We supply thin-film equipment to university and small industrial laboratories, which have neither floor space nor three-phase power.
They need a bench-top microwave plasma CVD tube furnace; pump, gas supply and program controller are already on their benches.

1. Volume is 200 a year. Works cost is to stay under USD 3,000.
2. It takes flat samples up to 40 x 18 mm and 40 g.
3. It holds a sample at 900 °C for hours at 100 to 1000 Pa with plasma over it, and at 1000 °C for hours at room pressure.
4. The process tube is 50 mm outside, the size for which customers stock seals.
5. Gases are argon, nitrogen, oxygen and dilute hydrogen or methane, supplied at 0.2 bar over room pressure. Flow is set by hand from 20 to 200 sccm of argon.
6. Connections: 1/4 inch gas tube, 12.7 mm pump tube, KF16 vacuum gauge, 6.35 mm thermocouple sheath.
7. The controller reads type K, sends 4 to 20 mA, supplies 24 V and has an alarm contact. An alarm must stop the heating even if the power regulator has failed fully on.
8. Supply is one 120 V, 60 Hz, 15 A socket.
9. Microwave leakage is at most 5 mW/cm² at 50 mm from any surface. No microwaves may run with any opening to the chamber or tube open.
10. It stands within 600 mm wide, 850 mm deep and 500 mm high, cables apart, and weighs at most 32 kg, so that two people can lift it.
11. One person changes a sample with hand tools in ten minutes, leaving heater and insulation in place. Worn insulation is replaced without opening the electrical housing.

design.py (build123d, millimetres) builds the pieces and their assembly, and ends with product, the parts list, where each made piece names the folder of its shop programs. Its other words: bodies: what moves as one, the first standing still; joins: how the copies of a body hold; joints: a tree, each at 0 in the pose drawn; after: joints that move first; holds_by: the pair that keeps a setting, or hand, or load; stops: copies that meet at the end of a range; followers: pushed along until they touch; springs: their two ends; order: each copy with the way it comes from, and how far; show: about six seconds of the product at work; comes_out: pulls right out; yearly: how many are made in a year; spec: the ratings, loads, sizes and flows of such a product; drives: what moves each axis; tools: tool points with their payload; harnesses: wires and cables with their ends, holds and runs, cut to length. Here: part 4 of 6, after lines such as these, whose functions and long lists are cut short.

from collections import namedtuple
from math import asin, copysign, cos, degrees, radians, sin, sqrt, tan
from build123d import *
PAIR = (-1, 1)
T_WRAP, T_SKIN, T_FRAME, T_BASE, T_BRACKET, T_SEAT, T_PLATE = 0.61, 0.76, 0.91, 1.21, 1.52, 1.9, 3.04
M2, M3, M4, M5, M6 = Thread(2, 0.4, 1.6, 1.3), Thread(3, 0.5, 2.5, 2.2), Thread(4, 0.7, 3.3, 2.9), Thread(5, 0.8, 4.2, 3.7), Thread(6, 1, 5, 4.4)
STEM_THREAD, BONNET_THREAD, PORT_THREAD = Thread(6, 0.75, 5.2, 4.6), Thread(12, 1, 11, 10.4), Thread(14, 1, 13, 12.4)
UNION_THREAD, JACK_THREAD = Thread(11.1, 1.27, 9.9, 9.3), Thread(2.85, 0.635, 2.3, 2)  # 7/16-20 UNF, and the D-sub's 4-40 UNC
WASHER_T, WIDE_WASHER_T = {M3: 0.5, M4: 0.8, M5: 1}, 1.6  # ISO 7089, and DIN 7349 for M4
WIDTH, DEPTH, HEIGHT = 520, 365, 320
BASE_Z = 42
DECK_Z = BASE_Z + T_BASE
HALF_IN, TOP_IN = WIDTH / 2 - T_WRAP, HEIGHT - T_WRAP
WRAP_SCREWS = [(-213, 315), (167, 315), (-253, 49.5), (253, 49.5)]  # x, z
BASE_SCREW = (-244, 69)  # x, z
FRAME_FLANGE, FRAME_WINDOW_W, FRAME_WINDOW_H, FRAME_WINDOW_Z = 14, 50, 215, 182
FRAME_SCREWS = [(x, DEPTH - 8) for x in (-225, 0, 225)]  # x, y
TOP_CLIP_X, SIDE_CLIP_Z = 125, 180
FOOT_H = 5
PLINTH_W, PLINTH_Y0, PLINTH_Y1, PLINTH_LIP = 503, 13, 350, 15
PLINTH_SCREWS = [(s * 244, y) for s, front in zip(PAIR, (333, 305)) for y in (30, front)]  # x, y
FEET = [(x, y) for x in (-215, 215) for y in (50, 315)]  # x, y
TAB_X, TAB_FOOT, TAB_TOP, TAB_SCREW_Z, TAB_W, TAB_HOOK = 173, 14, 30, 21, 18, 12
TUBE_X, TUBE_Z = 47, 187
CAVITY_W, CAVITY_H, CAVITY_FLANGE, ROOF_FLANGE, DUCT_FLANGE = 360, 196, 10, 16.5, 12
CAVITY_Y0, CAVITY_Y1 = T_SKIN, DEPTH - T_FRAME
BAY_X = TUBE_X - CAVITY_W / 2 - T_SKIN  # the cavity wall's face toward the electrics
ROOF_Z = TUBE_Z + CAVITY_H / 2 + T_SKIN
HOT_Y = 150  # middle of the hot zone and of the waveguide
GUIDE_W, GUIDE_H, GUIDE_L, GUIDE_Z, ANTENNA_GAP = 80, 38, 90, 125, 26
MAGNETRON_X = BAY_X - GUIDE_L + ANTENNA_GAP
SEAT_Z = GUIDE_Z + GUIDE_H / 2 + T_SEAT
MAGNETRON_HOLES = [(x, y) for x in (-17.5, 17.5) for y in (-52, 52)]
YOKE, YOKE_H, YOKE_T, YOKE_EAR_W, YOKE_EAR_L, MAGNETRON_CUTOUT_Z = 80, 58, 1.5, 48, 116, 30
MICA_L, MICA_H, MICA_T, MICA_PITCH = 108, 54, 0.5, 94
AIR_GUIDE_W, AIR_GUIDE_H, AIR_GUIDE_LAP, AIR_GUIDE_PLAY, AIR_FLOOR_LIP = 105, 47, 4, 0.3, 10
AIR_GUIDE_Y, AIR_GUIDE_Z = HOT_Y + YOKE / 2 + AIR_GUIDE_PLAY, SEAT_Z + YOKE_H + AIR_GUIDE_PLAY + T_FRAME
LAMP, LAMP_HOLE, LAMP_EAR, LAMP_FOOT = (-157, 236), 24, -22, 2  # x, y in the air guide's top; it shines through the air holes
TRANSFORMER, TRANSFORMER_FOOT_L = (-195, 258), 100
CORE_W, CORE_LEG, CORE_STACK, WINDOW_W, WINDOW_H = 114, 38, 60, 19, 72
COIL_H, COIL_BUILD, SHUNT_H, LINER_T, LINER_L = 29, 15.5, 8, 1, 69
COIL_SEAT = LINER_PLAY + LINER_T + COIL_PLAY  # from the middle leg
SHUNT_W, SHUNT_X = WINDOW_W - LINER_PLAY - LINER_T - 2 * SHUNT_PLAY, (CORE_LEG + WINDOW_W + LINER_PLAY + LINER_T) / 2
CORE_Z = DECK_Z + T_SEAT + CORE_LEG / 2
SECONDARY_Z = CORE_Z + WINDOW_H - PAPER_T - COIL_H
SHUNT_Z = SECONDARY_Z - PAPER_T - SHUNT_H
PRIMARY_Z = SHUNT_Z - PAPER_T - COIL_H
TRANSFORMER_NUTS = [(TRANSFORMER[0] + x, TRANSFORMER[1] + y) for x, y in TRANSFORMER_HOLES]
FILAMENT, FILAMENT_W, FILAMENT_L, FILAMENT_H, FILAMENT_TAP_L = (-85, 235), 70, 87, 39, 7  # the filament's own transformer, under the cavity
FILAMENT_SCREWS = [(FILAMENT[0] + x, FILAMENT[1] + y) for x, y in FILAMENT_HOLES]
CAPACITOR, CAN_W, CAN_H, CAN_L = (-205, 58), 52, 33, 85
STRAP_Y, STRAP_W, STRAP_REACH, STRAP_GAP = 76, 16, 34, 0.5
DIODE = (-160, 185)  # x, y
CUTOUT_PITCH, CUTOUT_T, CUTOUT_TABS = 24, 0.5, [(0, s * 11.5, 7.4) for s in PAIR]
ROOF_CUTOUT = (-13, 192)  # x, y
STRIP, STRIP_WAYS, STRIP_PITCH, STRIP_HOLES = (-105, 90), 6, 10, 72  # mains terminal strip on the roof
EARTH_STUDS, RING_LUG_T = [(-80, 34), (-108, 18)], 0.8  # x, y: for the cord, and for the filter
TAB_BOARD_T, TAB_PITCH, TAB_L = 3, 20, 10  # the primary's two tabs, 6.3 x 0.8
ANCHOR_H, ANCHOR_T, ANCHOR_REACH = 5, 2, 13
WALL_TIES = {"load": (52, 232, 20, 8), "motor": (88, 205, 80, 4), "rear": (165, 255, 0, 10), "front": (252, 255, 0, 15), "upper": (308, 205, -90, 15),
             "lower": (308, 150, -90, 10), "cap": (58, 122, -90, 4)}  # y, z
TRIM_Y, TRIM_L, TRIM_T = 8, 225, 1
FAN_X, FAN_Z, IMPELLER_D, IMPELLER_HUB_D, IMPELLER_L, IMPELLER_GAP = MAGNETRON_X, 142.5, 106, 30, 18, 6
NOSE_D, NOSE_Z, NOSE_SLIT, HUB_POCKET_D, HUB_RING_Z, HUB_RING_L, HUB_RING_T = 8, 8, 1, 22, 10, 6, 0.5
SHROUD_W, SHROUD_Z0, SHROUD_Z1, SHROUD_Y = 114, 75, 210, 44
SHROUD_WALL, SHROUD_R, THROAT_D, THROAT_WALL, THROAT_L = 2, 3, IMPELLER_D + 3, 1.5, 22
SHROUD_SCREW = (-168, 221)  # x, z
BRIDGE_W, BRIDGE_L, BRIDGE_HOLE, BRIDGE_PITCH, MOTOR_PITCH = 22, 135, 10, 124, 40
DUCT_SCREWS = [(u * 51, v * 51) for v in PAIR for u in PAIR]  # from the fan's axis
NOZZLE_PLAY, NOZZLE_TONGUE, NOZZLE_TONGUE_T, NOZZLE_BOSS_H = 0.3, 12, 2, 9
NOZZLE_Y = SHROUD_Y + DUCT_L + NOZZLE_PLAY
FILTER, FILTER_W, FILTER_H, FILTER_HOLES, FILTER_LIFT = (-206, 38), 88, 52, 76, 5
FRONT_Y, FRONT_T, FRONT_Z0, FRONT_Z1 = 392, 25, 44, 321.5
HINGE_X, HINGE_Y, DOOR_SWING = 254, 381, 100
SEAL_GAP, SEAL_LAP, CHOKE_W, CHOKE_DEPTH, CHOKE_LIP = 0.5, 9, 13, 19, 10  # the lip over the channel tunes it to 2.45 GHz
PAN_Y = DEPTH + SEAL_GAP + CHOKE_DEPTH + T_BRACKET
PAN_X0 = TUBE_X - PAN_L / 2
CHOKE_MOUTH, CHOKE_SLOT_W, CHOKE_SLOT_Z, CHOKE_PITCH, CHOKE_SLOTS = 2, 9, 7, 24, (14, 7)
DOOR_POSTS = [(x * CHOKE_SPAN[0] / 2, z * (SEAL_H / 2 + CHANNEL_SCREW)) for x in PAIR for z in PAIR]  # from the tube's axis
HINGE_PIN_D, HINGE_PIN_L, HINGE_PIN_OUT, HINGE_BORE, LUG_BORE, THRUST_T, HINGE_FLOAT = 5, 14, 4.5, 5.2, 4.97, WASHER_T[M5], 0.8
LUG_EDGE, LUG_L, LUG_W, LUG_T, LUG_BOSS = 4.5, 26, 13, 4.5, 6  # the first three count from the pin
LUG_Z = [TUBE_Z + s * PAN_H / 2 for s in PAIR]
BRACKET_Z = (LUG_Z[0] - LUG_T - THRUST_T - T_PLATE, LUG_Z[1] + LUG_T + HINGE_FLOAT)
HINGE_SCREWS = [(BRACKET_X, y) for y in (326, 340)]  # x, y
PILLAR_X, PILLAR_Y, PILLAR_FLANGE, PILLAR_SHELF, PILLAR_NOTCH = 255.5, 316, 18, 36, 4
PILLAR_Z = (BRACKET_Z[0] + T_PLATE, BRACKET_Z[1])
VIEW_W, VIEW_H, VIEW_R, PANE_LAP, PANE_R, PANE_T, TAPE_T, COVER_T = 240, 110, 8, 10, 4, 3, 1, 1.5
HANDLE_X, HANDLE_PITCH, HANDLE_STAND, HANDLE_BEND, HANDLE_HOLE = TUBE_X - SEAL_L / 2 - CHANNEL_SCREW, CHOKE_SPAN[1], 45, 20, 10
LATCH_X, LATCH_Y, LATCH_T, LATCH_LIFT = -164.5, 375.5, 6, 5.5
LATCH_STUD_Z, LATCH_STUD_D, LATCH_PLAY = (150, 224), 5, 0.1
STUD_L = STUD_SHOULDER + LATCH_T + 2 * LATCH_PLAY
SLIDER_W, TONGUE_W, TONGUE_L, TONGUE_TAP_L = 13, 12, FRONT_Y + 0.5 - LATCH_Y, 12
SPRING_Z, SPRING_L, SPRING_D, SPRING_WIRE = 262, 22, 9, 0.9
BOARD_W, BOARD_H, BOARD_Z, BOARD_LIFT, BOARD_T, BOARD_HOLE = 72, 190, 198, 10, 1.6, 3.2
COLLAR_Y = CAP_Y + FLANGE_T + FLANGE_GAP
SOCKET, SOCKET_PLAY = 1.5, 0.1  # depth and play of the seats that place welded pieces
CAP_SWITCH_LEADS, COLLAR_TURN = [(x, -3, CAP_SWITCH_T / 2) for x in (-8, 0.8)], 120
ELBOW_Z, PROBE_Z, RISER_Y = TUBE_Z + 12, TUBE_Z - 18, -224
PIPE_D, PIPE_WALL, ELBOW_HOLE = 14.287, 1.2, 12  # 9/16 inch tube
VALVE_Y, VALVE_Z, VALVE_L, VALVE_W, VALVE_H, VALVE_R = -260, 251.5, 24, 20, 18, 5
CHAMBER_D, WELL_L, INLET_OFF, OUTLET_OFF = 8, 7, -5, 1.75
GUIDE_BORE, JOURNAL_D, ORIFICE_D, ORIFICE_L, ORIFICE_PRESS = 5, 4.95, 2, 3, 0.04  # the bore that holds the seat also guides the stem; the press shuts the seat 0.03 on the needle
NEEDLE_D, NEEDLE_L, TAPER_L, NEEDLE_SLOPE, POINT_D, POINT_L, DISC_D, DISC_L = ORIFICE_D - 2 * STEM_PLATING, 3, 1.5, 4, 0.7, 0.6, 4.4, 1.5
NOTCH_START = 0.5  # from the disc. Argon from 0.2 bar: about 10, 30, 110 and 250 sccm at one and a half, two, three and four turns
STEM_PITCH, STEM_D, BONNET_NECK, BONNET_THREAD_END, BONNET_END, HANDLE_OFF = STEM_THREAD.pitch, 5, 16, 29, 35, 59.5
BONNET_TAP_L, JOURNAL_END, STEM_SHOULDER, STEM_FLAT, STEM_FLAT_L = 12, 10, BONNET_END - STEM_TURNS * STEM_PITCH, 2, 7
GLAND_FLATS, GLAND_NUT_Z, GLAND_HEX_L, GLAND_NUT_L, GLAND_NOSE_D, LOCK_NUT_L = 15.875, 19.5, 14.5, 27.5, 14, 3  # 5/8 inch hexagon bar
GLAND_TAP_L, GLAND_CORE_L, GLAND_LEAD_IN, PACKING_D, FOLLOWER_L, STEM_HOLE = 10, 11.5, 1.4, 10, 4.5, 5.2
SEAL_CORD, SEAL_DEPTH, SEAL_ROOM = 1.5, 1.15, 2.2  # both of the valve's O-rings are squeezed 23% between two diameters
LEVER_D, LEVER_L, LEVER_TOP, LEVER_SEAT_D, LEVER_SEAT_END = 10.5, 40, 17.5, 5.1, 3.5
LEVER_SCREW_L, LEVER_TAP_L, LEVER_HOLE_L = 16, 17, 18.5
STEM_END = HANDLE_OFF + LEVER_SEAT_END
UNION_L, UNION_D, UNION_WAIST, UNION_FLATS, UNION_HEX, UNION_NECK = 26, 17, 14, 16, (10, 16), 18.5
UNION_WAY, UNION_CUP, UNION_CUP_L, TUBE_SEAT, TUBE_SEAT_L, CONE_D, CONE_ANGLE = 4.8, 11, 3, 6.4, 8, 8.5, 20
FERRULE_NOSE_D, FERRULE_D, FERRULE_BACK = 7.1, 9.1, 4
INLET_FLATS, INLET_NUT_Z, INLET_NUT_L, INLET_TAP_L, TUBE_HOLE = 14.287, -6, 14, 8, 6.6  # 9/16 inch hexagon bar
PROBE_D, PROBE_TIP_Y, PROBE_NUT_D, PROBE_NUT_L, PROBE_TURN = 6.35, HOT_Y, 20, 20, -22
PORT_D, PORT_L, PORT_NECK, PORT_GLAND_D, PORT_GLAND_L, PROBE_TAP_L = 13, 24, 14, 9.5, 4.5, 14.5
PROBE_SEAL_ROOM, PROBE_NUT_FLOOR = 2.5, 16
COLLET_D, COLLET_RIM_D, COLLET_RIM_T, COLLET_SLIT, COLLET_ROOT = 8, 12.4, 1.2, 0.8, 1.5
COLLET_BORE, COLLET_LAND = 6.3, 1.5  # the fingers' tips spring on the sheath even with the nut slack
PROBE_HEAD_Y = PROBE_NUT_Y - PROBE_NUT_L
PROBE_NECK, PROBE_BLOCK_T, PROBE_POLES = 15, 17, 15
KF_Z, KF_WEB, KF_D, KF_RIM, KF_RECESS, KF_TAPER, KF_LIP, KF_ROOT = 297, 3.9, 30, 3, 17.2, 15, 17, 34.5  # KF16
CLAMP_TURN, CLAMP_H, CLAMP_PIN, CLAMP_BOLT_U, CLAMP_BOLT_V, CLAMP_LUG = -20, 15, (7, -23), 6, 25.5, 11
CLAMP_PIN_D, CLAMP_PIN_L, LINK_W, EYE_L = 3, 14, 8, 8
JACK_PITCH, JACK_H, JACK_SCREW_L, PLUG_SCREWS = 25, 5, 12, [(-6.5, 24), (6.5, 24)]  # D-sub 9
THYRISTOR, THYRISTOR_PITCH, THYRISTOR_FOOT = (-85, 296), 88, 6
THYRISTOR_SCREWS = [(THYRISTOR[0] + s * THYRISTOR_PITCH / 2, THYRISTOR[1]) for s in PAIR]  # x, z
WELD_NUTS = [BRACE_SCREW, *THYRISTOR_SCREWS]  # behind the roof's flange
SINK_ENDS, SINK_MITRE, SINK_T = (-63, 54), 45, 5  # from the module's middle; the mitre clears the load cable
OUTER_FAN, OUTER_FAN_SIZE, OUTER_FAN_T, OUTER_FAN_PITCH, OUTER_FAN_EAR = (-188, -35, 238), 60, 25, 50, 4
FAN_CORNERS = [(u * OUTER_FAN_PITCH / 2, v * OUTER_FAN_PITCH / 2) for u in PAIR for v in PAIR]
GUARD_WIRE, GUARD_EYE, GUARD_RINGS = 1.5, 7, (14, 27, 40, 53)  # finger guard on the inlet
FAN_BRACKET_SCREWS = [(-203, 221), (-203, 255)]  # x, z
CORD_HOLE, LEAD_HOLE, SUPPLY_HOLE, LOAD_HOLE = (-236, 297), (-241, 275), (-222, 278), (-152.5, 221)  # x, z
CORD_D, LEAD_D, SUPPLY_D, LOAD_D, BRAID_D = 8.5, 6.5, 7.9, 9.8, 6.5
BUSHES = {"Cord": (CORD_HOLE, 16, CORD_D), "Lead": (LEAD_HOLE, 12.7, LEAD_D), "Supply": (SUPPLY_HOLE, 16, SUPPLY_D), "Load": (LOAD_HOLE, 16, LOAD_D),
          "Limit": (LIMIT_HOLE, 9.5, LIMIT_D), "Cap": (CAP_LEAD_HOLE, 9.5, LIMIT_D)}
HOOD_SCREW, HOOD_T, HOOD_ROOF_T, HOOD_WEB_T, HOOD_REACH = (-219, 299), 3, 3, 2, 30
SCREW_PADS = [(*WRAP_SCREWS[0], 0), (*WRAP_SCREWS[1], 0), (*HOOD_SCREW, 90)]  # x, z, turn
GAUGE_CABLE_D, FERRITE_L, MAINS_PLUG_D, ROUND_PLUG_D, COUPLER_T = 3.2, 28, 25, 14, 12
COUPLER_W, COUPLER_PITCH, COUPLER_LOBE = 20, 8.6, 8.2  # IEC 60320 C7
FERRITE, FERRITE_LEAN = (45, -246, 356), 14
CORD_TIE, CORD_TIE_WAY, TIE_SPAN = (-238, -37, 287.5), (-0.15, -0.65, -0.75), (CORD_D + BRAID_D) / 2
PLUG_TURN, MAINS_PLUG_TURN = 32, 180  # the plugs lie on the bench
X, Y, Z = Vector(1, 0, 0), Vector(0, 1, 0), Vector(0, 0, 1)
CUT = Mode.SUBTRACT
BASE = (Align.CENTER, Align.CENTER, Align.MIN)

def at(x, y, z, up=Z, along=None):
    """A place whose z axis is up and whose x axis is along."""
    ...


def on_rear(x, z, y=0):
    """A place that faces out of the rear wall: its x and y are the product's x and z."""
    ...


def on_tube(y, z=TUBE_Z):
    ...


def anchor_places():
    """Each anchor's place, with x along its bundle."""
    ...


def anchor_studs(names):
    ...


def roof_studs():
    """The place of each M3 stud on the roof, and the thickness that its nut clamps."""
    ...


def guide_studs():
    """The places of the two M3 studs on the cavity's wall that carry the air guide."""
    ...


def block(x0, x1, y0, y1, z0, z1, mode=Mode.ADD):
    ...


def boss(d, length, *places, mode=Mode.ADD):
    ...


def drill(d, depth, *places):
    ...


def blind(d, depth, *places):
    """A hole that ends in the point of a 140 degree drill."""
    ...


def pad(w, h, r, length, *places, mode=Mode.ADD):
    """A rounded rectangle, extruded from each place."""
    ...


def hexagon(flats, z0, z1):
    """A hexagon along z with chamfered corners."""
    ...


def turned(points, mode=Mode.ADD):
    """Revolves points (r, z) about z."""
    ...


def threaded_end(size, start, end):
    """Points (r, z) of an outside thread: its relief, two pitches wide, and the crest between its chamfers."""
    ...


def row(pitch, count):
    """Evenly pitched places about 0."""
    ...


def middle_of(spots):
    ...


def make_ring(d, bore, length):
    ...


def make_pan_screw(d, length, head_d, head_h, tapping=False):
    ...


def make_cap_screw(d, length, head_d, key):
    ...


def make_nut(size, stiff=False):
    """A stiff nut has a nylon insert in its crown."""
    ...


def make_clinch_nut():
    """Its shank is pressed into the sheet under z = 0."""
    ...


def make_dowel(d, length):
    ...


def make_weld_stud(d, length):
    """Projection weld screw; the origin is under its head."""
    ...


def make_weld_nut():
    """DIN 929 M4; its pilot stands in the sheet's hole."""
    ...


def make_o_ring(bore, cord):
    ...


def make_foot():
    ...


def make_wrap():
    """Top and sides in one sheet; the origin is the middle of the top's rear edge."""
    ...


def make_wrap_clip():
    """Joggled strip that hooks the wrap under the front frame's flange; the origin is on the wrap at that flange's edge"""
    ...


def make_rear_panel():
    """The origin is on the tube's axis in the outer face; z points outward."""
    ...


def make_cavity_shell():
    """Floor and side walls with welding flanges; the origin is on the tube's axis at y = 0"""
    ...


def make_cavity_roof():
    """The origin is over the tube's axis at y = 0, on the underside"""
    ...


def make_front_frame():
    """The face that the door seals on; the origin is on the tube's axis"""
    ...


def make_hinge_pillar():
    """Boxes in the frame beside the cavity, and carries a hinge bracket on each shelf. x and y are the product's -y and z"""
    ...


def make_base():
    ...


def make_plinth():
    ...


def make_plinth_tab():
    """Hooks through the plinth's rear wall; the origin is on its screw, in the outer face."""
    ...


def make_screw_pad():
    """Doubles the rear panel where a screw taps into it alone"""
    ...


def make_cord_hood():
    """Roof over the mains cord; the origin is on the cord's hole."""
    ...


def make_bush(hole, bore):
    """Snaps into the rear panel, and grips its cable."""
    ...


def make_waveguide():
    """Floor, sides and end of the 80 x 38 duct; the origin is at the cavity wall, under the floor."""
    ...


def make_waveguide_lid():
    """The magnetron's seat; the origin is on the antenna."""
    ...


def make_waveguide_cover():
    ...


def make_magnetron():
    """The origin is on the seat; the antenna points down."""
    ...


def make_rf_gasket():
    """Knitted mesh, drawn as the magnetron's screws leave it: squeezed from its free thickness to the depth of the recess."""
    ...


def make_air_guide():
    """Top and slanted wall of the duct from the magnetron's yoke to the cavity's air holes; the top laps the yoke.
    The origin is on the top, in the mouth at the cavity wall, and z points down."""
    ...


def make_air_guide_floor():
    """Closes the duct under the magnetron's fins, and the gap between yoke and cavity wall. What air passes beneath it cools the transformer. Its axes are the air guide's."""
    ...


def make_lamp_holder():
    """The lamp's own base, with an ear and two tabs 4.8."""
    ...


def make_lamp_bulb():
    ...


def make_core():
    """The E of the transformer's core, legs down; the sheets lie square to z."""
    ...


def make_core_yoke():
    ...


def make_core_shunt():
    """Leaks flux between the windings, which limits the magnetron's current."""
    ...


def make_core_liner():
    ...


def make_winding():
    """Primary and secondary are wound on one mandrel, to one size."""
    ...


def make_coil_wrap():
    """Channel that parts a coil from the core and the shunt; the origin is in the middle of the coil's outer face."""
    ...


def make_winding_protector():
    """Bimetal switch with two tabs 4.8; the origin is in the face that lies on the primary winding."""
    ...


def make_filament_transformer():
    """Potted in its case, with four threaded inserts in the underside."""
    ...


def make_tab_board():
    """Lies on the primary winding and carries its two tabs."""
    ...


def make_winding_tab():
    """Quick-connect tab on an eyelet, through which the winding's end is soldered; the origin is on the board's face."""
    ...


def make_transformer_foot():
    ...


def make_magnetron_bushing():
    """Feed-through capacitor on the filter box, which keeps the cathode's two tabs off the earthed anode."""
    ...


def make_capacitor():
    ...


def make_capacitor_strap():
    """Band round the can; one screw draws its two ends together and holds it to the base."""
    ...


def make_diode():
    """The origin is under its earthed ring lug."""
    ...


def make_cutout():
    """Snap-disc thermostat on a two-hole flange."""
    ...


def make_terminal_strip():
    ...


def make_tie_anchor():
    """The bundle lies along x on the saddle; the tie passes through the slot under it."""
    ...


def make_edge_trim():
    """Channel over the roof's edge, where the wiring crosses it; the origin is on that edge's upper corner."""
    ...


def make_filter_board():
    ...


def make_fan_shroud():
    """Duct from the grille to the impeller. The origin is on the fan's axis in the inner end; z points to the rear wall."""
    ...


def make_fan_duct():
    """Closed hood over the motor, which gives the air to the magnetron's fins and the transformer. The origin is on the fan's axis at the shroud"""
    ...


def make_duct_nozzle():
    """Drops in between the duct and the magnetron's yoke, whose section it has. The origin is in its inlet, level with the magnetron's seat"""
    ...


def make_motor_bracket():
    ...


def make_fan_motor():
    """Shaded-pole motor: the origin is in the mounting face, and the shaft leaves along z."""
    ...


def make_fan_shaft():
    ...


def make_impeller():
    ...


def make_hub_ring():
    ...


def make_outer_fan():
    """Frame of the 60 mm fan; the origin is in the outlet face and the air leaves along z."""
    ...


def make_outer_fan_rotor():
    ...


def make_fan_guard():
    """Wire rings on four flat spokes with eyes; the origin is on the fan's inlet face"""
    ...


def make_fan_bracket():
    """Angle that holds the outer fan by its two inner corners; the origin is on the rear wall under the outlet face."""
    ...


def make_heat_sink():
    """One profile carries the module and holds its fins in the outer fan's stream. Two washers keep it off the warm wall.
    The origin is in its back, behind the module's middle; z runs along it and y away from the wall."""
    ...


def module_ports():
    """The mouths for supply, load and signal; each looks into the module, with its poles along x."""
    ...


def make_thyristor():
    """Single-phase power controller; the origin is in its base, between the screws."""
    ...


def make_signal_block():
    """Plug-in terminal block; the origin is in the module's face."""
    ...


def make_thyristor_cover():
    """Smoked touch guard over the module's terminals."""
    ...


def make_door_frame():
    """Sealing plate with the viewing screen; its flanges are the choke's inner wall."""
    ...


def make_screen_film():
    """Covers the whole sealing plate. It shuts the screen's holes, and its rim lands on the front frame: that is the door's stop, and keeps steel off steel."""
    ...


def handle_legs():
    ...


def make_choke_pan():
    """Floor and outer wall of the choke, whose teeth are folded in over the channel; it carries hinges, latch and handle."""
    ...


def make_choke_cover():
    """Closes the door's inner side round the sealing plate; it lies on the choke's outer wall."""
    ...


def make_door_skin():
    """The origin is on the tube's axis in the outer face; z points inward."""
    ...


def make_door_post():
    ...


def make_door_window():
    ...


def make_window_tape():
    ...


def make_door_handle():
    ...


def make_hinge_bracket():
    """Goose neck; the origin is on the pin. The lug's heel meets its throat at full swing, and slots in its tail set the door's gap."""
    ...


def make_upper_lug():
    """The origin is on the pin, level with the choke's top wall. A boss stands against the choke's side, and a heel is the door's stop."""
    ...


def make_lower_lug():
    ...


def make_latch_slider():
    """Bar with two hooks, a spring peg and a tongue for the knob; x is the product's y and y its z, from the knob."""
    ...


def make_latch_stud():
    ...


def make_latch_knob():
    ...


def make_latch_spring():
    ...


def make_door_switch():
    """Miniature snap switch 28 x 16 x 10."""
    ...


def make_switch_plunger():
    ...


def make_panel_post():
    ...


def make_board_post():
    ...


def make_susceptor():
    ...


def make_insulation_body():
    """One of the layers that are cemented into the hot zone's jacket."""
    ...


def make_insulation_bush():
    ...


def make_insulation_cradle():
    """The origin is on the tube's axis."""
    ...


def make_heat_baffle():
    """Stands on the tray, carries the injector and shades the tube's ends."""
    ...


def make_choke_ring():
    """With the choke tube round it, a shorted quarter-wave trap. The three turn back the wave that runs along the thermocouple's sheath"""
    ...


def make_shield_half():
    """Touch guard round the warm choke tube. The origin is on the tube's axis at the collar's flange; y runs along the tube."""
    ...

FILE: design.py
def make_valve_bonnet():
    """M12 x 1 outside for the packing nut, then a spigot for its O-ring. The stem's M6 x 0.75 is cut after welding, in line with the body's bore. z counts from the seat."""
    r, foot, crest = BONNET_THREAD.d / 2, VALVE_W / 2 - SOCKET, threaded_end(BONNET_THREAD, BONNET_NECK, BONNET_THREAD_END)
    land, spigot, step = (PACKING_D - 0.1) / 2, PACKING_D / 2 - SEAL_DEPTH, BONNET_END - SEAL_ROOM
    with BuildPart() as bonnet:
        turned([(0, foot), (r, foot), (r, crest[0][1]), *crest[:-1], (land, crest[-2][1] + r - land), (land, step), (spigot, step), (spigot, BONNET_END), (0, BONNET_END)])
        drill(STEM_THREAD.d, BONNET_END)
        blind(CHAMBER_D, BONNET_END - BONNET_TAP_L)
    return bonnet.part


def needle_outline(stock=0):
    """Points (r, z) of the needle's taper and its straight shank, with so much left on them for grinding."""
    r, knee = NEEDLE_D / 2 + stock, STEM_PITCH - NEEDLE_L
    return [(r - TAPER_L * tan(radians(NEEDLE_SLOPE)), knee - TAPER_L), (r, knee), (r, STEM_PITCH)]


def needle_notch():
    """Where the V notch begins. Its root runs down along -z, and its flanks lie along x and y."""
    return Rot(Z=45) * Pos(NEEDLE_D / 2, 0, STEM_PITCH - NOTCH_START) * Rot(Y=NEEDLE_SLOPE) * Rot(Z=-45)


def make_valve_stem(stock=0):
    """Drawn one turn off its seat; z counts from the seat. The seat hugs the straight needle, so for four turns gas passes only by a V notch that deepens toward the tip.
    The taper then purges, and the last two turns vent. The disc shuts on the seat's face."""
    r, crest, journal, disc, tip = STEM_D / 2, STEM_THREAD.d / 2, JOURNAL_D / 2 + stock, DISC_D / 2, STEM_PITCH - NEEDLE_L - TAPER_L - POINT_L
    with BuildPart() as stem:
        turned([(0, tip), (POINT_D / 2, tip), *needle_outline(stock), (disc, STEM_PITCH), (disc, STEM_PITCH + DISC_L), (journal, STEM_PITCH + DISC_L), (journal, JOURNAL_END),
                (crest, JOURNAL_END + crest - journal), (crest, STEM_SHOULDER), (r, STEM_SHOULDER), (r, STEM_END - 0.4), (r - 0.4, STEM_END), (0, STEM_END)])
        with Locations(needle_notch()):
            Box(NEEDLE_D / 2, NEEDLE_D / 2, STEM_PITCH - tip, align=(Align.MIN, Align.MIN, Align.MAX), mode=CUT)
        block(-r, r, STEM_FLAT, r, STEM_END - STEM_FLAT_L, STEM_END, CUT)
    return stem.part


def make_packing_washer():
    """Clamped between the bonnet's end and the nut's shoulder. It keeps the stem's O-ring in, and stops the stem when it is fully open"""
    return make_ring(PACKING_D - 0.1, STEM_HOLE, FOLLOWER_L)


def make_packing_nut():
    """Screwed down hard on the washer; its bores take both O-rings, so no thrust of the stem reaches a seal. z counts from the valve's seat."""
    nose, shoulder, end = GLAND_NOSE_D / 2, GLAND_NUT_Z + GLAND_HEX_L, GLAND_NUT_Z + GLAND_NUT_L
    core, bore, pocket, mouth, floor = BONNET_THREAD.core / 2, PACKING_D / 2, STEM_D / 2 + SEAL_DEPTH, GLAND_NUT_Z + GLAND_CORE_L, BONNET_END + FOLLOWER_L
    with BuildPart() as nut:
        hexagon(GLAND_FLATS, GLAND_NUT_Z, shoulder)
        turned([(0, shoulder), (nose, shoulder), (nose, end - 1), (nose - 1, end), (0, end)])
        drill(BONNET_THREAD.d, GLAND_NUT_Z + GLAND_TAP_L)
        turned([(0, 0), (core, 0), (core, mouth), (bore, mouth + GLAND_LEAD_IN), (bore, floor), (pocket + 0.2, floor), (pocket, floor + 0.4),
                (pocket, floor + SEAL_ROOM), (0, floor + SEAL_ROOM)], CUT)
        drill(STEM_HOLE, end)
    return nut.part


def make_lock_nut():
    """Jams the packing nut."""
    with BuildPart() as nut:
        hexagon(GLAND_FLATS, 0, LOCK_NUT_L)
        drill(BONNET_THREAD.d, LOCK_NUT_L)
    return nut.part


def make_valve_handle():
    """The origin is on the stem; a screw down its upper half bears on the stem's flat."""
    with BuildPart() as handle:
        boss(LEVER_D, LEVER_L, (0, 0, LEVER_TOP - LEVER_L))
        chamfer(handle.edges().filter_by(GeomType.CIRCLE), 0.6)
        drill(LEVER_SEAT_D, LEVER_D, at(LEVER_SEAT_END, 0, 0, -X))
        drill(M6.d, LEVER_TAP_L, at(0, 0, LEVER_TOP, -Z))
        blind(M6.core, LEVER_HOLE_L, at(0, 0, LEVER_TOP, -Z))
    return handle.part


def on_cone(d):
    """The point (r, height over the mouth) at which the compression fitting's cone is d across."""
    return d / 2, (d - CONE_D) / 2 / tan(radians(CONE_ANGLE))


def make_inlet_union():
    """Compression fitting for 1/4 inch tube, 7/16-20; the origin is at its welded end."""
    r, waist, groove, (seat, cone) = UNION_D / 2, UNION_WAIST / 2, UNION_HEX[0] - 1.5, on_cone(TUBE_SEAT)
    with BuildPart() as union:
        turned([(0, 0), (PIPE_D / 2, 0), (PIPE_D / 2, SOCKET), (r, SOCKET), (r, groove - 0.5), (r - 0.5, groove), (waist, groove), (waist, UNION_HEX[1]),
                *threaded_end(UNION_THREAD, UNION_NECK, UNION_L), (0, UNION_L)])
        hexagon(UNION_FLATS, *UNION_HEX)
        blind(UNION_CUP, UNION_CUP_L)
        drill(UNION_WAY, UNION_L)
        turned([(0, UNION_L - TUBE_SEAT_L), (seat, UNION_L - TUBE_SEAT_L), (seat, UNION_L + cone), (CONE_D / 2, UNION_L), (0, UNION_L)], CUT)
    return union.part


def make_inlet_ferrule():
    """The origin is level with the union's mouth"""
    nose, heel = on_cone(FERRULE_NOSE_D), on_cone(FERRULE_D)
    with BuildPart() as ferrule:
        turned([(TUBE_SEAT / 2, nose[1]), nose, heel, (heel[0], FERRULE_BACK), (TUBE_SEAT / 2, FERRULE_BACK)])
    return ferrule.part


def make_inlet_nut():
    """The origin is level with the union's mouth."""
    mouth = (0, 0, INLET_NUT_Z)
    with BuildPart() as nut:
        hexagon(INLET_FLATS, INLET_NUT_Z, INLET_NUT_Z + INLET_NUT_L)
        drill(UNION_THREAD.d, INLET_TAP_L, mouth)
        drill(UNION_THREAD.core, FERRULE_BACK - INLET_NUT_Z, mouth)
        drill(TUBE_HOLE, INLET_NUT_L, mouth)
    return nut.part


def make_probe_port():
    """Quick coupling 6.35 with an M14 x 1 thread; the origin is in the cap's face."""
    crest = threaded_end(PORT_THREAD, PORT_NECK, PORT_L)
    with BuildPart() as port:
        turned([(0, -SOCKET), (PORT_D / 2, -SOCKET), (PORT_D / 2, crest[0][1]), *crest, (0, PORT_L)])
        with Locations((0, 0, PORT_L)):
            CounterBoreHole(TUBE_HOLE / 2, PORT_GLAND_D / 2, PORT_GLAND_L)
    return port.part

def make_probe_ferrule():
    """Follower and collet in one. The nut's cone presses its rim on the port and its four fingers on the sheath,
    which holds the probe and shorts it to the cap all round. The origin is in the port's end"""
    bore, nose, rim, floor = COLLET_BORE / 2, PORT_GLAND_D / 2 - 0.05, COLLET_RIM_D / 2, PORT_NECK + PROBE_NUT_FLOOR - PORT_L
    heel, tip = ((r, floor - z) for r, z in map(on_cone, (COLLET_D, FERRULE_NOSE_D)))
    foot = PROBE_SEAL_ROOM - PORT_GLAND_L
    with BuildPart() as ferrule:
        turned([(bore, foot), (nose, foot), (nose, 0), (rim, 0), (rim, COLLET_RIM_T), (heel[0], COLLET_RIM_T), heel, tip, (bore, tip[1])])
        blind(TUBE_HOLE, tip[1] - COLLET_LAND - foot, (0, 0, foot))
        with Locations((0, 0, COLLET_ROOT)), PolarLocations(0, 2, angular_range=180):
            Box(COLLET_RIM_D, COLLET_SLIT, tip[1], align=BASE, mode=CUT)
    return ferrule.part


def make_probe_nut():
    """Knurled all over."""
    hole, cone = on_cone(TUBE_HOLE)
    with BuildPart() as nut:
        boss(PROBE_NUT_D, PROBE_NUT_L)
        chamfer(nut.edges().filter_by(GeomType.CIRCLE), 1)
        drill(PORT_THREAD.d, PROBE_TAP_L)
        drill(PORT_THREAD.core, PROBE_NUT_FLOOR)
        drill(TUBE_HOLE, PROBE_NUT_L)
        # Cone that closes the ferrule's fingers
        turned([(0, PROBE_NUT_FLOOR), (CONE_D / 2, PROBE_NUT_FLOOR), (hole, PROBE_NUT_FLOOR - cone), (0, PROBE_NUT_FLOOR - cone)], CUT)
    return nut.part


def make_thermocouple():
    """Sheath and neck; with the neck against the nut, the tip lies under the middle of the boat."""
    reach = PROBE_TIP_Y - PROBE_HEAD_Y
    with BuildPart() as probe:
        turned([(0, -reach), (PROBE_D / 2, -reach, 2), (PROBE_D / 2, 0), (8, 0), (8, PROBE_NECK - 2), (11, PROBE_NECK - 2), (11, PROBE_NECK),
                (4, PROBE_NECK), (4, PROBE_NECK + 6), (0, PROBE_NECK + 6)])
    return probe.part


def make_thermocouple_block():
    with BuildPart() as head:
        pad(27, 24, 1, PROBE_BLOCK_T)
        pad(28, 25, 1, 0.5, (0, 0, 7), mode=CUT)
        pad(26, 23, 1, 0.5, (0, 0, 7))
        block(-13.5, 13.5, -3.5, 3.5, PROBE_BLOCK_T, PROBE_BLOCK_T + 3)
        drill(8.1, 6)
    return head.part


def make_thermocouple_terminal():
    """A strip with its three screws."""
    with BuildPart() as terminal:
        pad(25, 6, 0.5, 1.5)
        with Locations((0, 0, 1.5)), GridLocations(8.5, 0, 3, 1):
            Cylinder(2.6, 2.2, align=BASE)
        fillet(terminal.edges().group_by(Axis.Z)[-1], 1)
        with Locations((0, 0, 3.7)), GridLocations(8.5, 0, 3, 1):
            Box(0.7, 6, 1.6, mode=CUT)
    return terminal.part


# ---------------------------------------------------------------- cable ends; each plug's origin is where its cable leaves

def make_ferrite():
    """Clip-on ferrite sleeve."""
    with BuildPart() as ferrite:
        pad(15, 15, 5.5, FERRITE_L, (0, 0, -FERRITE_L / 2))
        chamfer(ferrite.faces().filter_by(Axis.Z).edges(), 2.5)
        with Locations((0, -7.5, -5.5), (0, -7.5, 5.5)):
            Box(4, 2, 5)
        drill(GAUGE_CABLE_D, FERRITE_L, (0, 0, -FERRITE_L / 2))
    return ferrite.part


def make_cable_tie():
    """Drawn tight round the mains cord, at the origin, and the braided leads beside it."""
    with BuildPart() as tie:
        with BuildSketch() as cables:
            Circle(CORD_D / 2)
            with Locations((TIE_SPAN, 0)):
                Circle(BRAID_D / 2)
            make_hull()
        with BuildSketch() as strap:
            offset(cables.sketch, 1)
            with Locations((-CORD_D / 2 - 2, 0)):
                RectangleRounded(3.6, 4.6, 0.8)
            add(cables.sketch, mode=CUT)
        extrude(strap.sketch, 1.25, both=True)
    return tie.part


def make_mains_plug():
    """NEMA 5-15"""
    with BuildPart() as plug:
        turned([(0, 0), (5.5, 0), (7, 12), (MAINS_PLUG_D / 2, 18, 5), (MAINS_PLUG_D / 2, 34), (0, 34)])
        with Locations((-6.35, 3, 42), (6.35, 3, 42)):
            Box(1.5, 6.35, 16)
        boss(4.8, 19, (0, -8.9, 34))
    return plug.part


def make_round_plug():
    """Cable plug for the controller"""
    with BuildPart() as plug:
        turned([(0, 0), (4.5, 0), (6, 8), (6, 24), (ROUND_PLUG_D / 2, 24), (ROUND_PLUG_D / 2, 32), (5, 32), (5, 38), (4, 38), (4, 32), (0, 32)])
    return plug.part


def make_supply_plug():
    """IEC 60320 C7 connector, whose live contacts lie deep in its nose"""
    contacts = [(x, 0, 26) for x in row(COUPLER_PITCH, 2)]
    with BuildPart() as plug:
        turned([(0, 0), (4, 0), (5, 8), (0, 8)])
        pad(COUPLER_W, COUPLER_T, 4, 18, (0, 0, 8))
        boss(COUPLER_LOBE, 16, *contacts)
        pad(COUPLER_PITCH, 4, 0.5, 16, middle_of(contacts))
        drill(2.9, 16, *contacts)
    return plug.part


def make_probe_plug():
    """Miniature thermocouple plug"""
    with BuildPart() as plug:
        pad(16, 8, 1.5, 20)
        with Locations((-4, 0, 26), (4, 0, 26)):
            Box(2.8, 0.8, 12)
    return plug.part


# ---------------------------------------------------------------- assembly

ON_VALVE = at(TUBE_X, VALVE_Y, VALVE_Z, X)
ON_CLAMP = Pos(TUBE_X, RISER_Y, KF_Z + KF_WEB / 2) * Rot(Z=CLAMP_TURN)
ON_PROBE = on_tube(PROBE_HEAD_Y - PROBE_NECK, PROBE_Z) * Rot(Z=PROBE_TURN)
ON_MAGNETRON = Pos(MAGNETRON_X, HOT_Y, SEAT_Z)
ON_LAMP = Pos(*LAMP, AIR_GUIDE_Z)
ON_AIR_GUIDE = at(BAY_X, AIR_GUIDE_Y, AIR_GUIDE_Z, -Z, -X)
ON_COLLAR = on_tube(COLLAR_Y) * Rot(Z=COLLAR_TURN)
ON_MODULE = on_rear(*THYRISTOR, -WIDE_WASHER_T - SINK_T)
ON_SIGNAL = ON_MODULE * module_ports()["signal"]
ON_YOKE = at(MAGNETRON_X - YOKE / 2, HOT_Y, SEAT_Z + MAGNETRON_CUTOUT_Z, -X)
ON_OUTER_FAN = at(*OUTER_FAN, X)
ON_FAN_INLET = ON_OUTER_FAN * at(0, 0, -OUTER_FAN_T, -Z)
ON_FERRITE = Pos(FERRITE) * Rot(Y=FERRITE_LEAN)
ON_CORD_TIE = at(*CORD_TIE, Vector(CORD_TIE_WAY), Vector(CORD_TIE_WAY).cross(Y))
ON_MOTOR = on_rear(FAN_X, FAN_Z, SHROUD_Y + T_BRACKET)
ON_DIODE = Pos(*DIODE, DECK_Z) * Rot(Z=-90)
ON_CAPACITOR = at(*CAPACITOR, DECK_Z + T_FRAME + CAN_H / 2, Y)
ON_TAB_BOARD = at(TRANSFORMER[0], TRANSFORMER[1] + CORE_STACK / 2 + COIL_SEAT + COIL_BUILD, PRIMARY_Z + COIL_H / 2, Y)
ON_PROTECTOR = at(TRANSFORMER[0], TRANSFORMER[1] + CORE_STACK / 2 + COIL_SEAT + COIL_BUILD / 2, PRIMARY_Z, -Z, -X)
ON_FILAMENT = Pos(*FILAMENT, DECK_Z)
SKIN_IN = FRONT_Y - T_SKIN
CLIP_PLACES = [at(s * TOP_CLIP_X, DEPTH - FRAME_FLANGE, TOP_IN, -Z, Y) for s in PAIR] + [at(s * HALF_IN, DEPTH - FRAME_FLANGE, SIDE_CLIP_Z, X * -s) for s in PAIR]


def on_riser(z):
    return Pos(TUBE_X, RISER_Y, z)


def on_bench(spot, turn=PLUG_TURN):
    """The place of a plug that lies on the bench."""
    return Pos(spot) * Rot(Z=turn) * at(0, 0, 0, -Y)


def on_core(z):
    return Pos(*TRANSFORMER, z)


if __name__ == "__main__":
    tapping, tapping_long = (make_pan_screw(4.2, length, 8, 3.5, True) for length in (9.5, 13))
    small_short, small, small_long = (make_pan_screw(2.9, length, 5.5, 2.4, True) for length in (6.5, 9.5, 16))
    m4x6, m4x8, m4x10, m4x20 = (make_pan_screw(4, length, 8, 3.1) for length in (6, 8, 10, 20))
    m3x6, m3x20, m3x35 = (make_pan_screw(3, length, 5.6, 2.4) for length in (6, 20, 35))
    m2x10, plug_screw = (make_pan_screw(2, length, 4, 1.6) for length in (10, 12))
    jack_screw, flange_screw = make_pan_screw(JACK_THREAD.d, JACK_SCREW_L, 5, 2.1), make_cap_screw(5, 18, 8.5, 4)
    nut_m3, nut_m4, stiff_nut_m3, stiff_nut_m4 = (make_nut(size, stiff) for stiff in (False, True) for size in (M3, M4))
    washer_m3, washer_m4, washer_m5 = make_ring(7, 3.2, WASHER_T[M3]), make_ring(9, 4.3, WASHER_T[M4]), make_ring(10, 5.3, WASHER_T[M5])
    wide_washer, clinch_nut, coil_wrap, baffle = make_ring(12, 4.3, WIDE_WASHER_T), make_clinch_nut(), make_coil_wrap(), make_heat_baffle()
    round_plug, anchor, screw_pad, winding_tab = make_round_plug(), make_tie_anchor(), make_screw_pad(), make_winding_tab()
    stud_m3, stud_m4, weld_nut = make_weld_stud(3, 8), make_weld_stud(4, 12), make_weld_nut()
    foot, hinge_pin, clamp_pin, tube_seal = make_foot(), make_dowel(HINGE_PIN_D, HINGE_PIN_L), make_dowel(CLAMP_PIN_D, CLAMP_PIN_L), make_o_ring(49, 4)
    shunt, hinge_bracket, door_post, latch_stud = make_core_shunt(), make_hinge_bracket(), make_door_post(), make_latch_stud()
    door_switch, plunger, panel_post, board_post = make_door_switch(), make_switch_plunger(), make_panel_post(), make_board_post()
    susceptor, layer, bush, cradle = make_susceptor(), make_insulation_body(), make_insulation_bush(), make_insulation_cradle()
    shield_half, terminal, wrap_clip, choke_ring = make_shield_half(), make_thermocouple_terminal(), make_wrap_clip(), make_choke_ring()
    cable_bushes = {name: on_rear(*spot) * make_bush(hole, bore) for name, (spot, hole, bore) in BUSHES.items()}

    assembly = Compound(children=[
        on_tube(0) * make_rear_panel(),  # Rear panel-1
        *[at(x, T_SKIN, z, Y) * Rot(Z=turn) * screw_pad for x, z, turn in SCREW_PADS],  # Screw pad
        Pos(TUBE_X, 0, TUBE_Z) * make_cavity_shell(),  # Cavity shell-1
        Pos(TUBE_X, 0, ROOF_Z - T_SKIN) * make_cavity_roof(),  # Cavity roof-1
        *[at(x, CAVITY_Y0 + T_SKIN, z, Y) * weld_nut for x, z in WELD_NUTS],  # Weld nut
        on_tube(DEPTH) * make_front_frame(),  # Front frame-1
        at(PILLAR_X, 0, 0, -X, -Y) * make_hinge_pillar(),  # Hinge pillar-1
        *[at(x, y, z - s * T_BRACKET, Z * -s) * clinch_nut for s, z in zip(PAIR, PILLAR_Z) for x, y in HINGE_SCREWS],  # Hinge nut
        Pos(0, 0, BASE_Z) * make_base(),  # Base-1
        *[at(x, y, BASE_Z, -Z) * clinch_nut for x, y in TRANSFORMER_NUTS],  # Transformer nut
        on_rear(*BASE_SCREW) * m4x6,  # Base screw-1
        *[at(x, y, BASE_Z, -Z) * m4x6 for x, y in FRAME_SCREWS],  # Frame screw
        Pos(0, 0, FOOT_H) * make_plinth(),  # Plinth-1
        *[Pos(x, y, DECK_Z) * m4x6 for x, y in PLINTH_SCREWS],  # Plinth screw
        at(TAB_X, PLINTH_Y0 - T_BRACKET, TAB_SCREW_Z, Y, -X) * make_plinth_tab(),  # Plinth tab-1
        on_rear(TAB_X, TAB_SCREW_Z, PLINTH_Y0 - T_BRACKET) * m4x6,  # Tab screw-1
        *[Pos(x, y, FOOT_H) * foot for x, y in FEET],  # Foot
        Pos(0, 0, HEIGHT) * make_wrap(),  # Wrap-1
        *[place * wrap_clip for place in CLIP_PLACES],  # Wrap clip
        *[on_rear(x, z, -T_WRAP) * tapping for x, z in WRAP_SCREWS[:2]],  # Wrap screw
        *[on_rear(x, z, -T_WRAP) * m4x6 for x, z in WRAP_SCREWS[2:]],  # Corner screw
        on_rear(*CORD_HOLE) * make_cord_hood(),  # Cord hood-1
        on_rear(*HOOD_SCREW, -HOOD_T) * tapping,  # Hood screw-1
        cable_bushes["Cord"],  # Cord bush-1
        cable_bushes["Lead"],  # Lead bush-1
        cable_bushes["Supply"],  # Supply bush-1
        cable_bushes["Load"],  # Load bush-1
        cable_bushes["Limit"],  # Limit bush-1
        cable_bushes["Cap"],  # Cap bush-1

        Pos(BAY_X, HOT_Y, GUIDE_Z - GUIDE_H / 2 - T_SKIN) * make_waveguide(),  # Waveguide-1
        ON_MAGNETRON * Pos(0, 0, -T_SEAT) * make_waveguide_lid(),  # Waveguide lid-1
        *[ON_MAGNETRON * at(x, y, -T_SEAT, -Z) * weld_nut for x, y in MAGNETRON_HOLES],  # Magnetron nut
        at(BAY_X + T_SKIN, HOT_Y, GUIDE_Z, X) * make_waveguide_cover(),  # Waveguide cover-1
        *[at(BAY_X + T_SKIN + MICA_T, HOT_Y + s * MICA_PITCH / 2, GUIDE_Z, X) * small_short for s in PAIR],  # Cover screw
        ON_MAGNETRON * make_rf_gasket(),  # RF gasket-1
        ON_MAGNETRON * make_magnetron(),  # Magnetron-1
        ON_MAGNETRON * make_magnetron_bushing(),  # Magnetron bushing-1
        *[ON_MAGNETRON * Pos(x, y, YOKE_T) * washer_m4 for x, y in MAGNETRON_HOLES],  # Magnetron washer
        *[ON_MAGNETRON * Pos(x, y, YOKE_T + WASHER_T[M4]) * m4x8 for x, y in MAGNETRON_HOLES],  # Magnetron screw
        ON_YOKE * make_cutout(),  # Magnetron cutout-1
        *[ON_YOKE * Pos(s * CUTOUT_PITCH / 2, 0, CUTOUT_T) * m3x6 for s in PAIR],  # Cutout screw
        ON_AIR_GUIDE * make_air_guide(),  # Air guide-1
        ON_AIR_GUIDE * Pos(0, 0, AIR_GUIDE_H - T_WRAP) * make_air_guide_floor(),  # Air guide floor-1
        *[place * Pos(0, 0, -T_SKIN) * stud_m3 for place in guide_studs()],  # Guide stud
        *[place * Pos(0, 0, T_FRAME) * stiff_nut_m3 for place in guide_studs()],  # Guide nut
        ON_LAMP * make_lamp_holder(),  # Lamp holder-1
        ON_LAMP * make_lamp_bulb(),  # Lamp bulb-1
        ON_LAMP * Pos(LAMP_EAR, 0, LAMP_FOOT) * m4x6,  # Lamp screw-1
        on_core(DECK_Z) * make_transformer_foot(),  # Transformer foot-1
        on_core(CORE_Z) * Rot(X=90) * make_core(),  # Core-1
        on_core(CORE_Z) * Rot(X=90) * make_core_yoke(),  # Core yoke-1
        *[on_core(SHUNT_Z) * Pos(s * SHUNT_X, 0) * Rot(X=90) * shunt for s in PAIR],  # Core shunt
        on_core(CORE_Z + WINDOW_H - LINER_L) * make_core_liner(),  # Core liner-1
        on_core(PRIMARY_Z) * make_winding(),  # Primary winding-1
        ON_TAB_BOARD * make_tab_board(),  # Tab board-1
        *[ON_TAB_BOARD * Pos(s * TAB_PITCH / 2, 0, TAB_BOARD_T) * Rot(Z=90 * s) * winding_tab for s in PAIR],  # Winding tab
        ON_PROTECTOR * make_winding_protector(),  # Winding protector-1
        on_core(SECONDARY_Z) * make_winding(),  # Secondary winding-1
        *[on_core(z + COIL_H / 2) * Rot(Z=turn) * Pos(CORE_LEG / 2 + COIL_SEAT + COIL_BUILD, 0) * coil_wrap for z in (PRIMARY_Z, SECONDARY_Z) for turn in (0, 180)],  # Coil wrap
        *[Pos(x, y, DECK_Z + T_SEAT) * washer_m4 for x, y in TRANSFORMER_NUTS],  # Transformer washer
        *[Pos(x, y, DECK_Z + T_SEAT + WASHER_T[M4]) * m4x8 for x, y in TRANSFORMER_NUTS],  # Transformer screw
        ON_FILAMENT * make_filament_transformer(),  # Filament transformer-1
        *[at(x, y, BASE_Z, -Z) * m4x6 for x, y in FILAMENT_SCREWS],  # Filament screw
        ON_CAPACITOR * make_capacitor(),  # Capacitor-1
        Pos(CAPACITOR[0], STRAP_Y, DECK_Z) * make_capacitor_strap(),  # Capacitor strap-1
        Pos(CAPACITOR[0] + STRAP_REACH, STRAP_Y, DECK_Z + 2 * T_FRAME + STRAP_GAP) * m4x6,  # Strap screw-1
        ON_DIODE * make_diode(),  # Diode-1
        Pos(*DIODE, DECK_Z + RING_LUG_T) * washer_m4,  # Diode washer-1
        Pos(*DIODE, DECK_Z + RING_LUG_T + WASHER_T[M4]) * m4x6,  # Diode screw-1
        Pos(*ROOF_CUTOUT, ROOF_Z) * make_cutout(),  # Cavity cutout-1
        Pos(*STRIP, ROOF_Z) * make_terminal_strip(),  # Terminal strip-1
        *[place * Pos(0, 0, -T_SKIN) * stud_m3 for place, _ in roof_studs()],  # Roof stud
        *[place * Pos(0, 0, grip) * nut_m3 for place, grip in roof_studs()],  # Roof nut
        *[place * Pos(0, 0, -T_SKIN) * stud_m3 for place in anchor_studs(WALL_TIES)],  # Wall stud
        *[place * Pos(0, 0, ANCHOR_T) * nut_m3 for place in anchor_studs(WALL_TIES)],  # Wall nut
        *[place * anchor for place in anchor_places().values()],  # Tie anchor
        Pos(TUBE_X - CAVITY_W / 2 - CAVITY_FLANGE, TRIM_Y, ROOF_Z) * make_edge_trim(),  # Edge trim-1
        *[Pos(x, y, ROOF_Z - T_SKIN) * stud_m4 for x, y in EARTH_STUDS],  # Earth stud
        *[Pos(x, y, ROOF_Z) * washer_m4 for x, y in EARTH_STUDS],  # Earth washer
        *[Pos(x, y, ROOF_Z + WASHER_T[M4] + RING_LUG_T) * nut_m4 for x, y in EARTH_STUDS],  # Earth nut

        on_rear(FAN_X, FAN_Z, SHROUD_Y) * make_fan_shroud(),  # Fan shroud-1
        on_rear(*SHROUD_SCREW) * tapping,  # Shroud screw-1
        ON_MOTOR * make_motor_bracket(),  # Motor bracket-1
        *[at(FAN_X, SHROUD_Y + T_BRACKET, FAN_Z + s * BRIDGE_PITCH / 2, Y) * tapping_long for s in PAIR],  # Motor bracket screw
        ON_MOTOR * make_fan_motor(),  # Fan motor-1
        ON_MOTOR * make_fan_shaft(),  # Fan shaft-1
        *[on_rear(FAN_X, FAN_Z + s * MOTOR_PITCH / 2, SHROUD_Y) * m3x6 for s in PAIR],  # Motor screw
        ON_MOTOR * Pos(0, 0, IMPELLER_GAP) * make_impeller(),  # Impeller-1
        ON_MOTOR * Pos(0, 0, IMPELLER_GAP + HUB_RING_Z) * make_hub_ring(),  # Hub ring-1
        at(FAN_X, SHROUD_Y, FAN_Z, Y, -X) * make_fan_duct(),  # Fan duct-1
        *[at(FAN_X + u, SHROUD_Y + SHROUD_WALL, FAN_Z + v, Y) * tapping for u, v in DUCT_SCREWS],  # Duct screw
        at(FAN_X, NOZZLE_Y, SEAT_Z, Y, -X) * make_duct_nozzle(),  # Duct nozzle-1
        Pos(FAN_X, NOZZLE_Y - NOZZLE_TONGUE / 2, SEAT_Z + YOKE_H + NOZZLE_TONGUE_T) * small,  # Nozzle screw-1
        Pos(*FILTER, SHROUD_Z1 + FILTER_LIFT) * make_filter_board(),  # Filter board-1
        *[Pos(FILTER[0] + s * FILTER_HOLES / 2, FILTER[1], SHROUD_Z1 + FILTER_LIFT + BOARD_T) * small for s in PAIR],  # Filter screw

        *[on_rear(x, z) * wide_washer for x, z in THYRISTOR_SCREWS],  # Sink washer
        at(THYRISTOR[0], -WIDE_WASHER_T, THYRISTOR[1], X, Z) * make_heat_sink(),  # Heat sink-1
        ON_MODULE * make_thyristor(),  # Thyristor module-1
        ON_MODULE * make_thyristor_cover(),  # Thyristor cover-1
        ON_SIGNAL * make_signal_block(),  # Signal block-1
        *[ON_MODULE * Pos(x, 0, THYRISTOR_FOOT) * m4x20 for x in row(THYRISTOR_PITCH, 2)],  # Thyristor screw
        on_rear(OUTER_FAN[0], OUTER_FAN[2]) * make_fan_bracket(),  # Fan bracket-1
        *[on_rear(x, z, -T_BASE) * clinch_nut for x, z in FAN_BRACKET_SCREWS],  # Fan bracket nut
        *[at(x, T_SKIN, z, Y) * m4x6 for x, z in FAN_BRACKET_SCREWS],  # Fan bracket screw
        ON_OUTER_FAN * make_outer_fan(),  # Outer fan-1
        ON_OUTER_FAN * make_outer_fan_rotor(),  # Outer fan rotor-1
        ON_FAN_INLET * make_fan_guard(),  # Fan guard-1
        *[ON_FAN_INLET * Pos(u, v, GUARD_WIRE) * m3x35 for u, v in FAN_CORNERS],  # Fan screw
        *[ON_OUTER_FAN * Pos(u, v, T_BASE * (u > 0)) * stiff_nut_m3 for u, v in FAN_CORNERS],  # Fan nut

        *[Pos(HINGE_X, HINGE_Y, z) * hinge_bracket for z in BRACKET_Z],  # Hinge bracket
        *[at(x, y, z + s * T_PLATE, Z * s) * m4x8 for s, z in zip(PAIR, PILLAR_Z) for x, y in HINGE_SCREWS],  # Hinge screw
        Pos(HINGE_X, HINGE_Y, BRACKET_Z[0] + T_PLATE) * washer_m5,  # Thrust washer-1
        Pos(HINGE_X, HINGE_Y, LUG_Z[0]) * make_lower_lug(),  # Lower lug-1
        Pos(HINGE_X, HINGE_Y, LUG_Z[1]) * make_upper_lug(),  # Upper lug-1
        *[at(HINGE_X, HINGE_Y, z + s * (LUG_T + HINGE_PIN_OUT), Z * -s) * hinge_pin for s, z in zip(PAIR, LUG_Z)],  # Hinge pin
        at(TUBE_X, DEPTH + SEAL_GAP, TUBE_Z, Y) * make_door_frame(),  # Door frame-1
        on_tube(DEPTH + SEAL_GAP) * make_screen_film(),  # Screen film-1

        on_tube(PAN_Y) * make_choke_pan(),  # Choke pan-1
        on_tube(DEPTH + SEAL_GAP + CHOKE_MOUTH) * make_choke_cover(),  # Choke cover-1
        on_tube(FRONT_Y) * make_door_skin(),  # Door skin-1
        *[on_tube(SKIN_IN) * Pos(u, v) * door_post for u, v in DOOR_POSTS],  # Door post
        *[on_tube(PAN_Y - T_BRACKET) * Pos(u, v) * m3x6 for u, v in DOOR_POSTS],  # Door screw
        on_tube(SKIN_IN) * make_window_tape(),  # Window tape-1
        on_tube(SKIN_IN - TAPE_T) * make_door_window(),  # Door window-1
        at(HANDLE_X, PAN_Y, TUBE_Z, Y, Z) * make_door_handle(),  # Door handle-1
        *[on_tube(PAN_Y - T_BRACKET) * Pos(u, v) * m4x8 for u, v in handle_legs()],  # Door handle screw
        at(LATCH_X - LATCH_T / 2, LATCH_Y, TUBE_Z, X) * make_latch_slider(),  # Latch slider-1
        at(LATCH_X, LATCH_Y + TONGUE_L, TUBE_Z, Y) * make_latch_knob(),  # Latch knob-1
        *[at(PAN_X0, LATCH_Y, z, -X) * latch_stud for z in LATCH_STUD_Z],  # Latch stud
        *[at(PAN_X0 - STUD_L, LATCH_Y, z, -X) * washer_m3 for z in LATCH_STUD_Z],  # Latch washer
        *[at(PAN_X0 - STUD_L - WASHER_T[M3], LATCH_Y, z, -X) * m3x6 for z in LATCH_STUD_Z],  # Latch screw
        Pos(LATCH_X, LATCH_Y, SPRING_Z) * make_latch_spring(),  # Latch spring-1
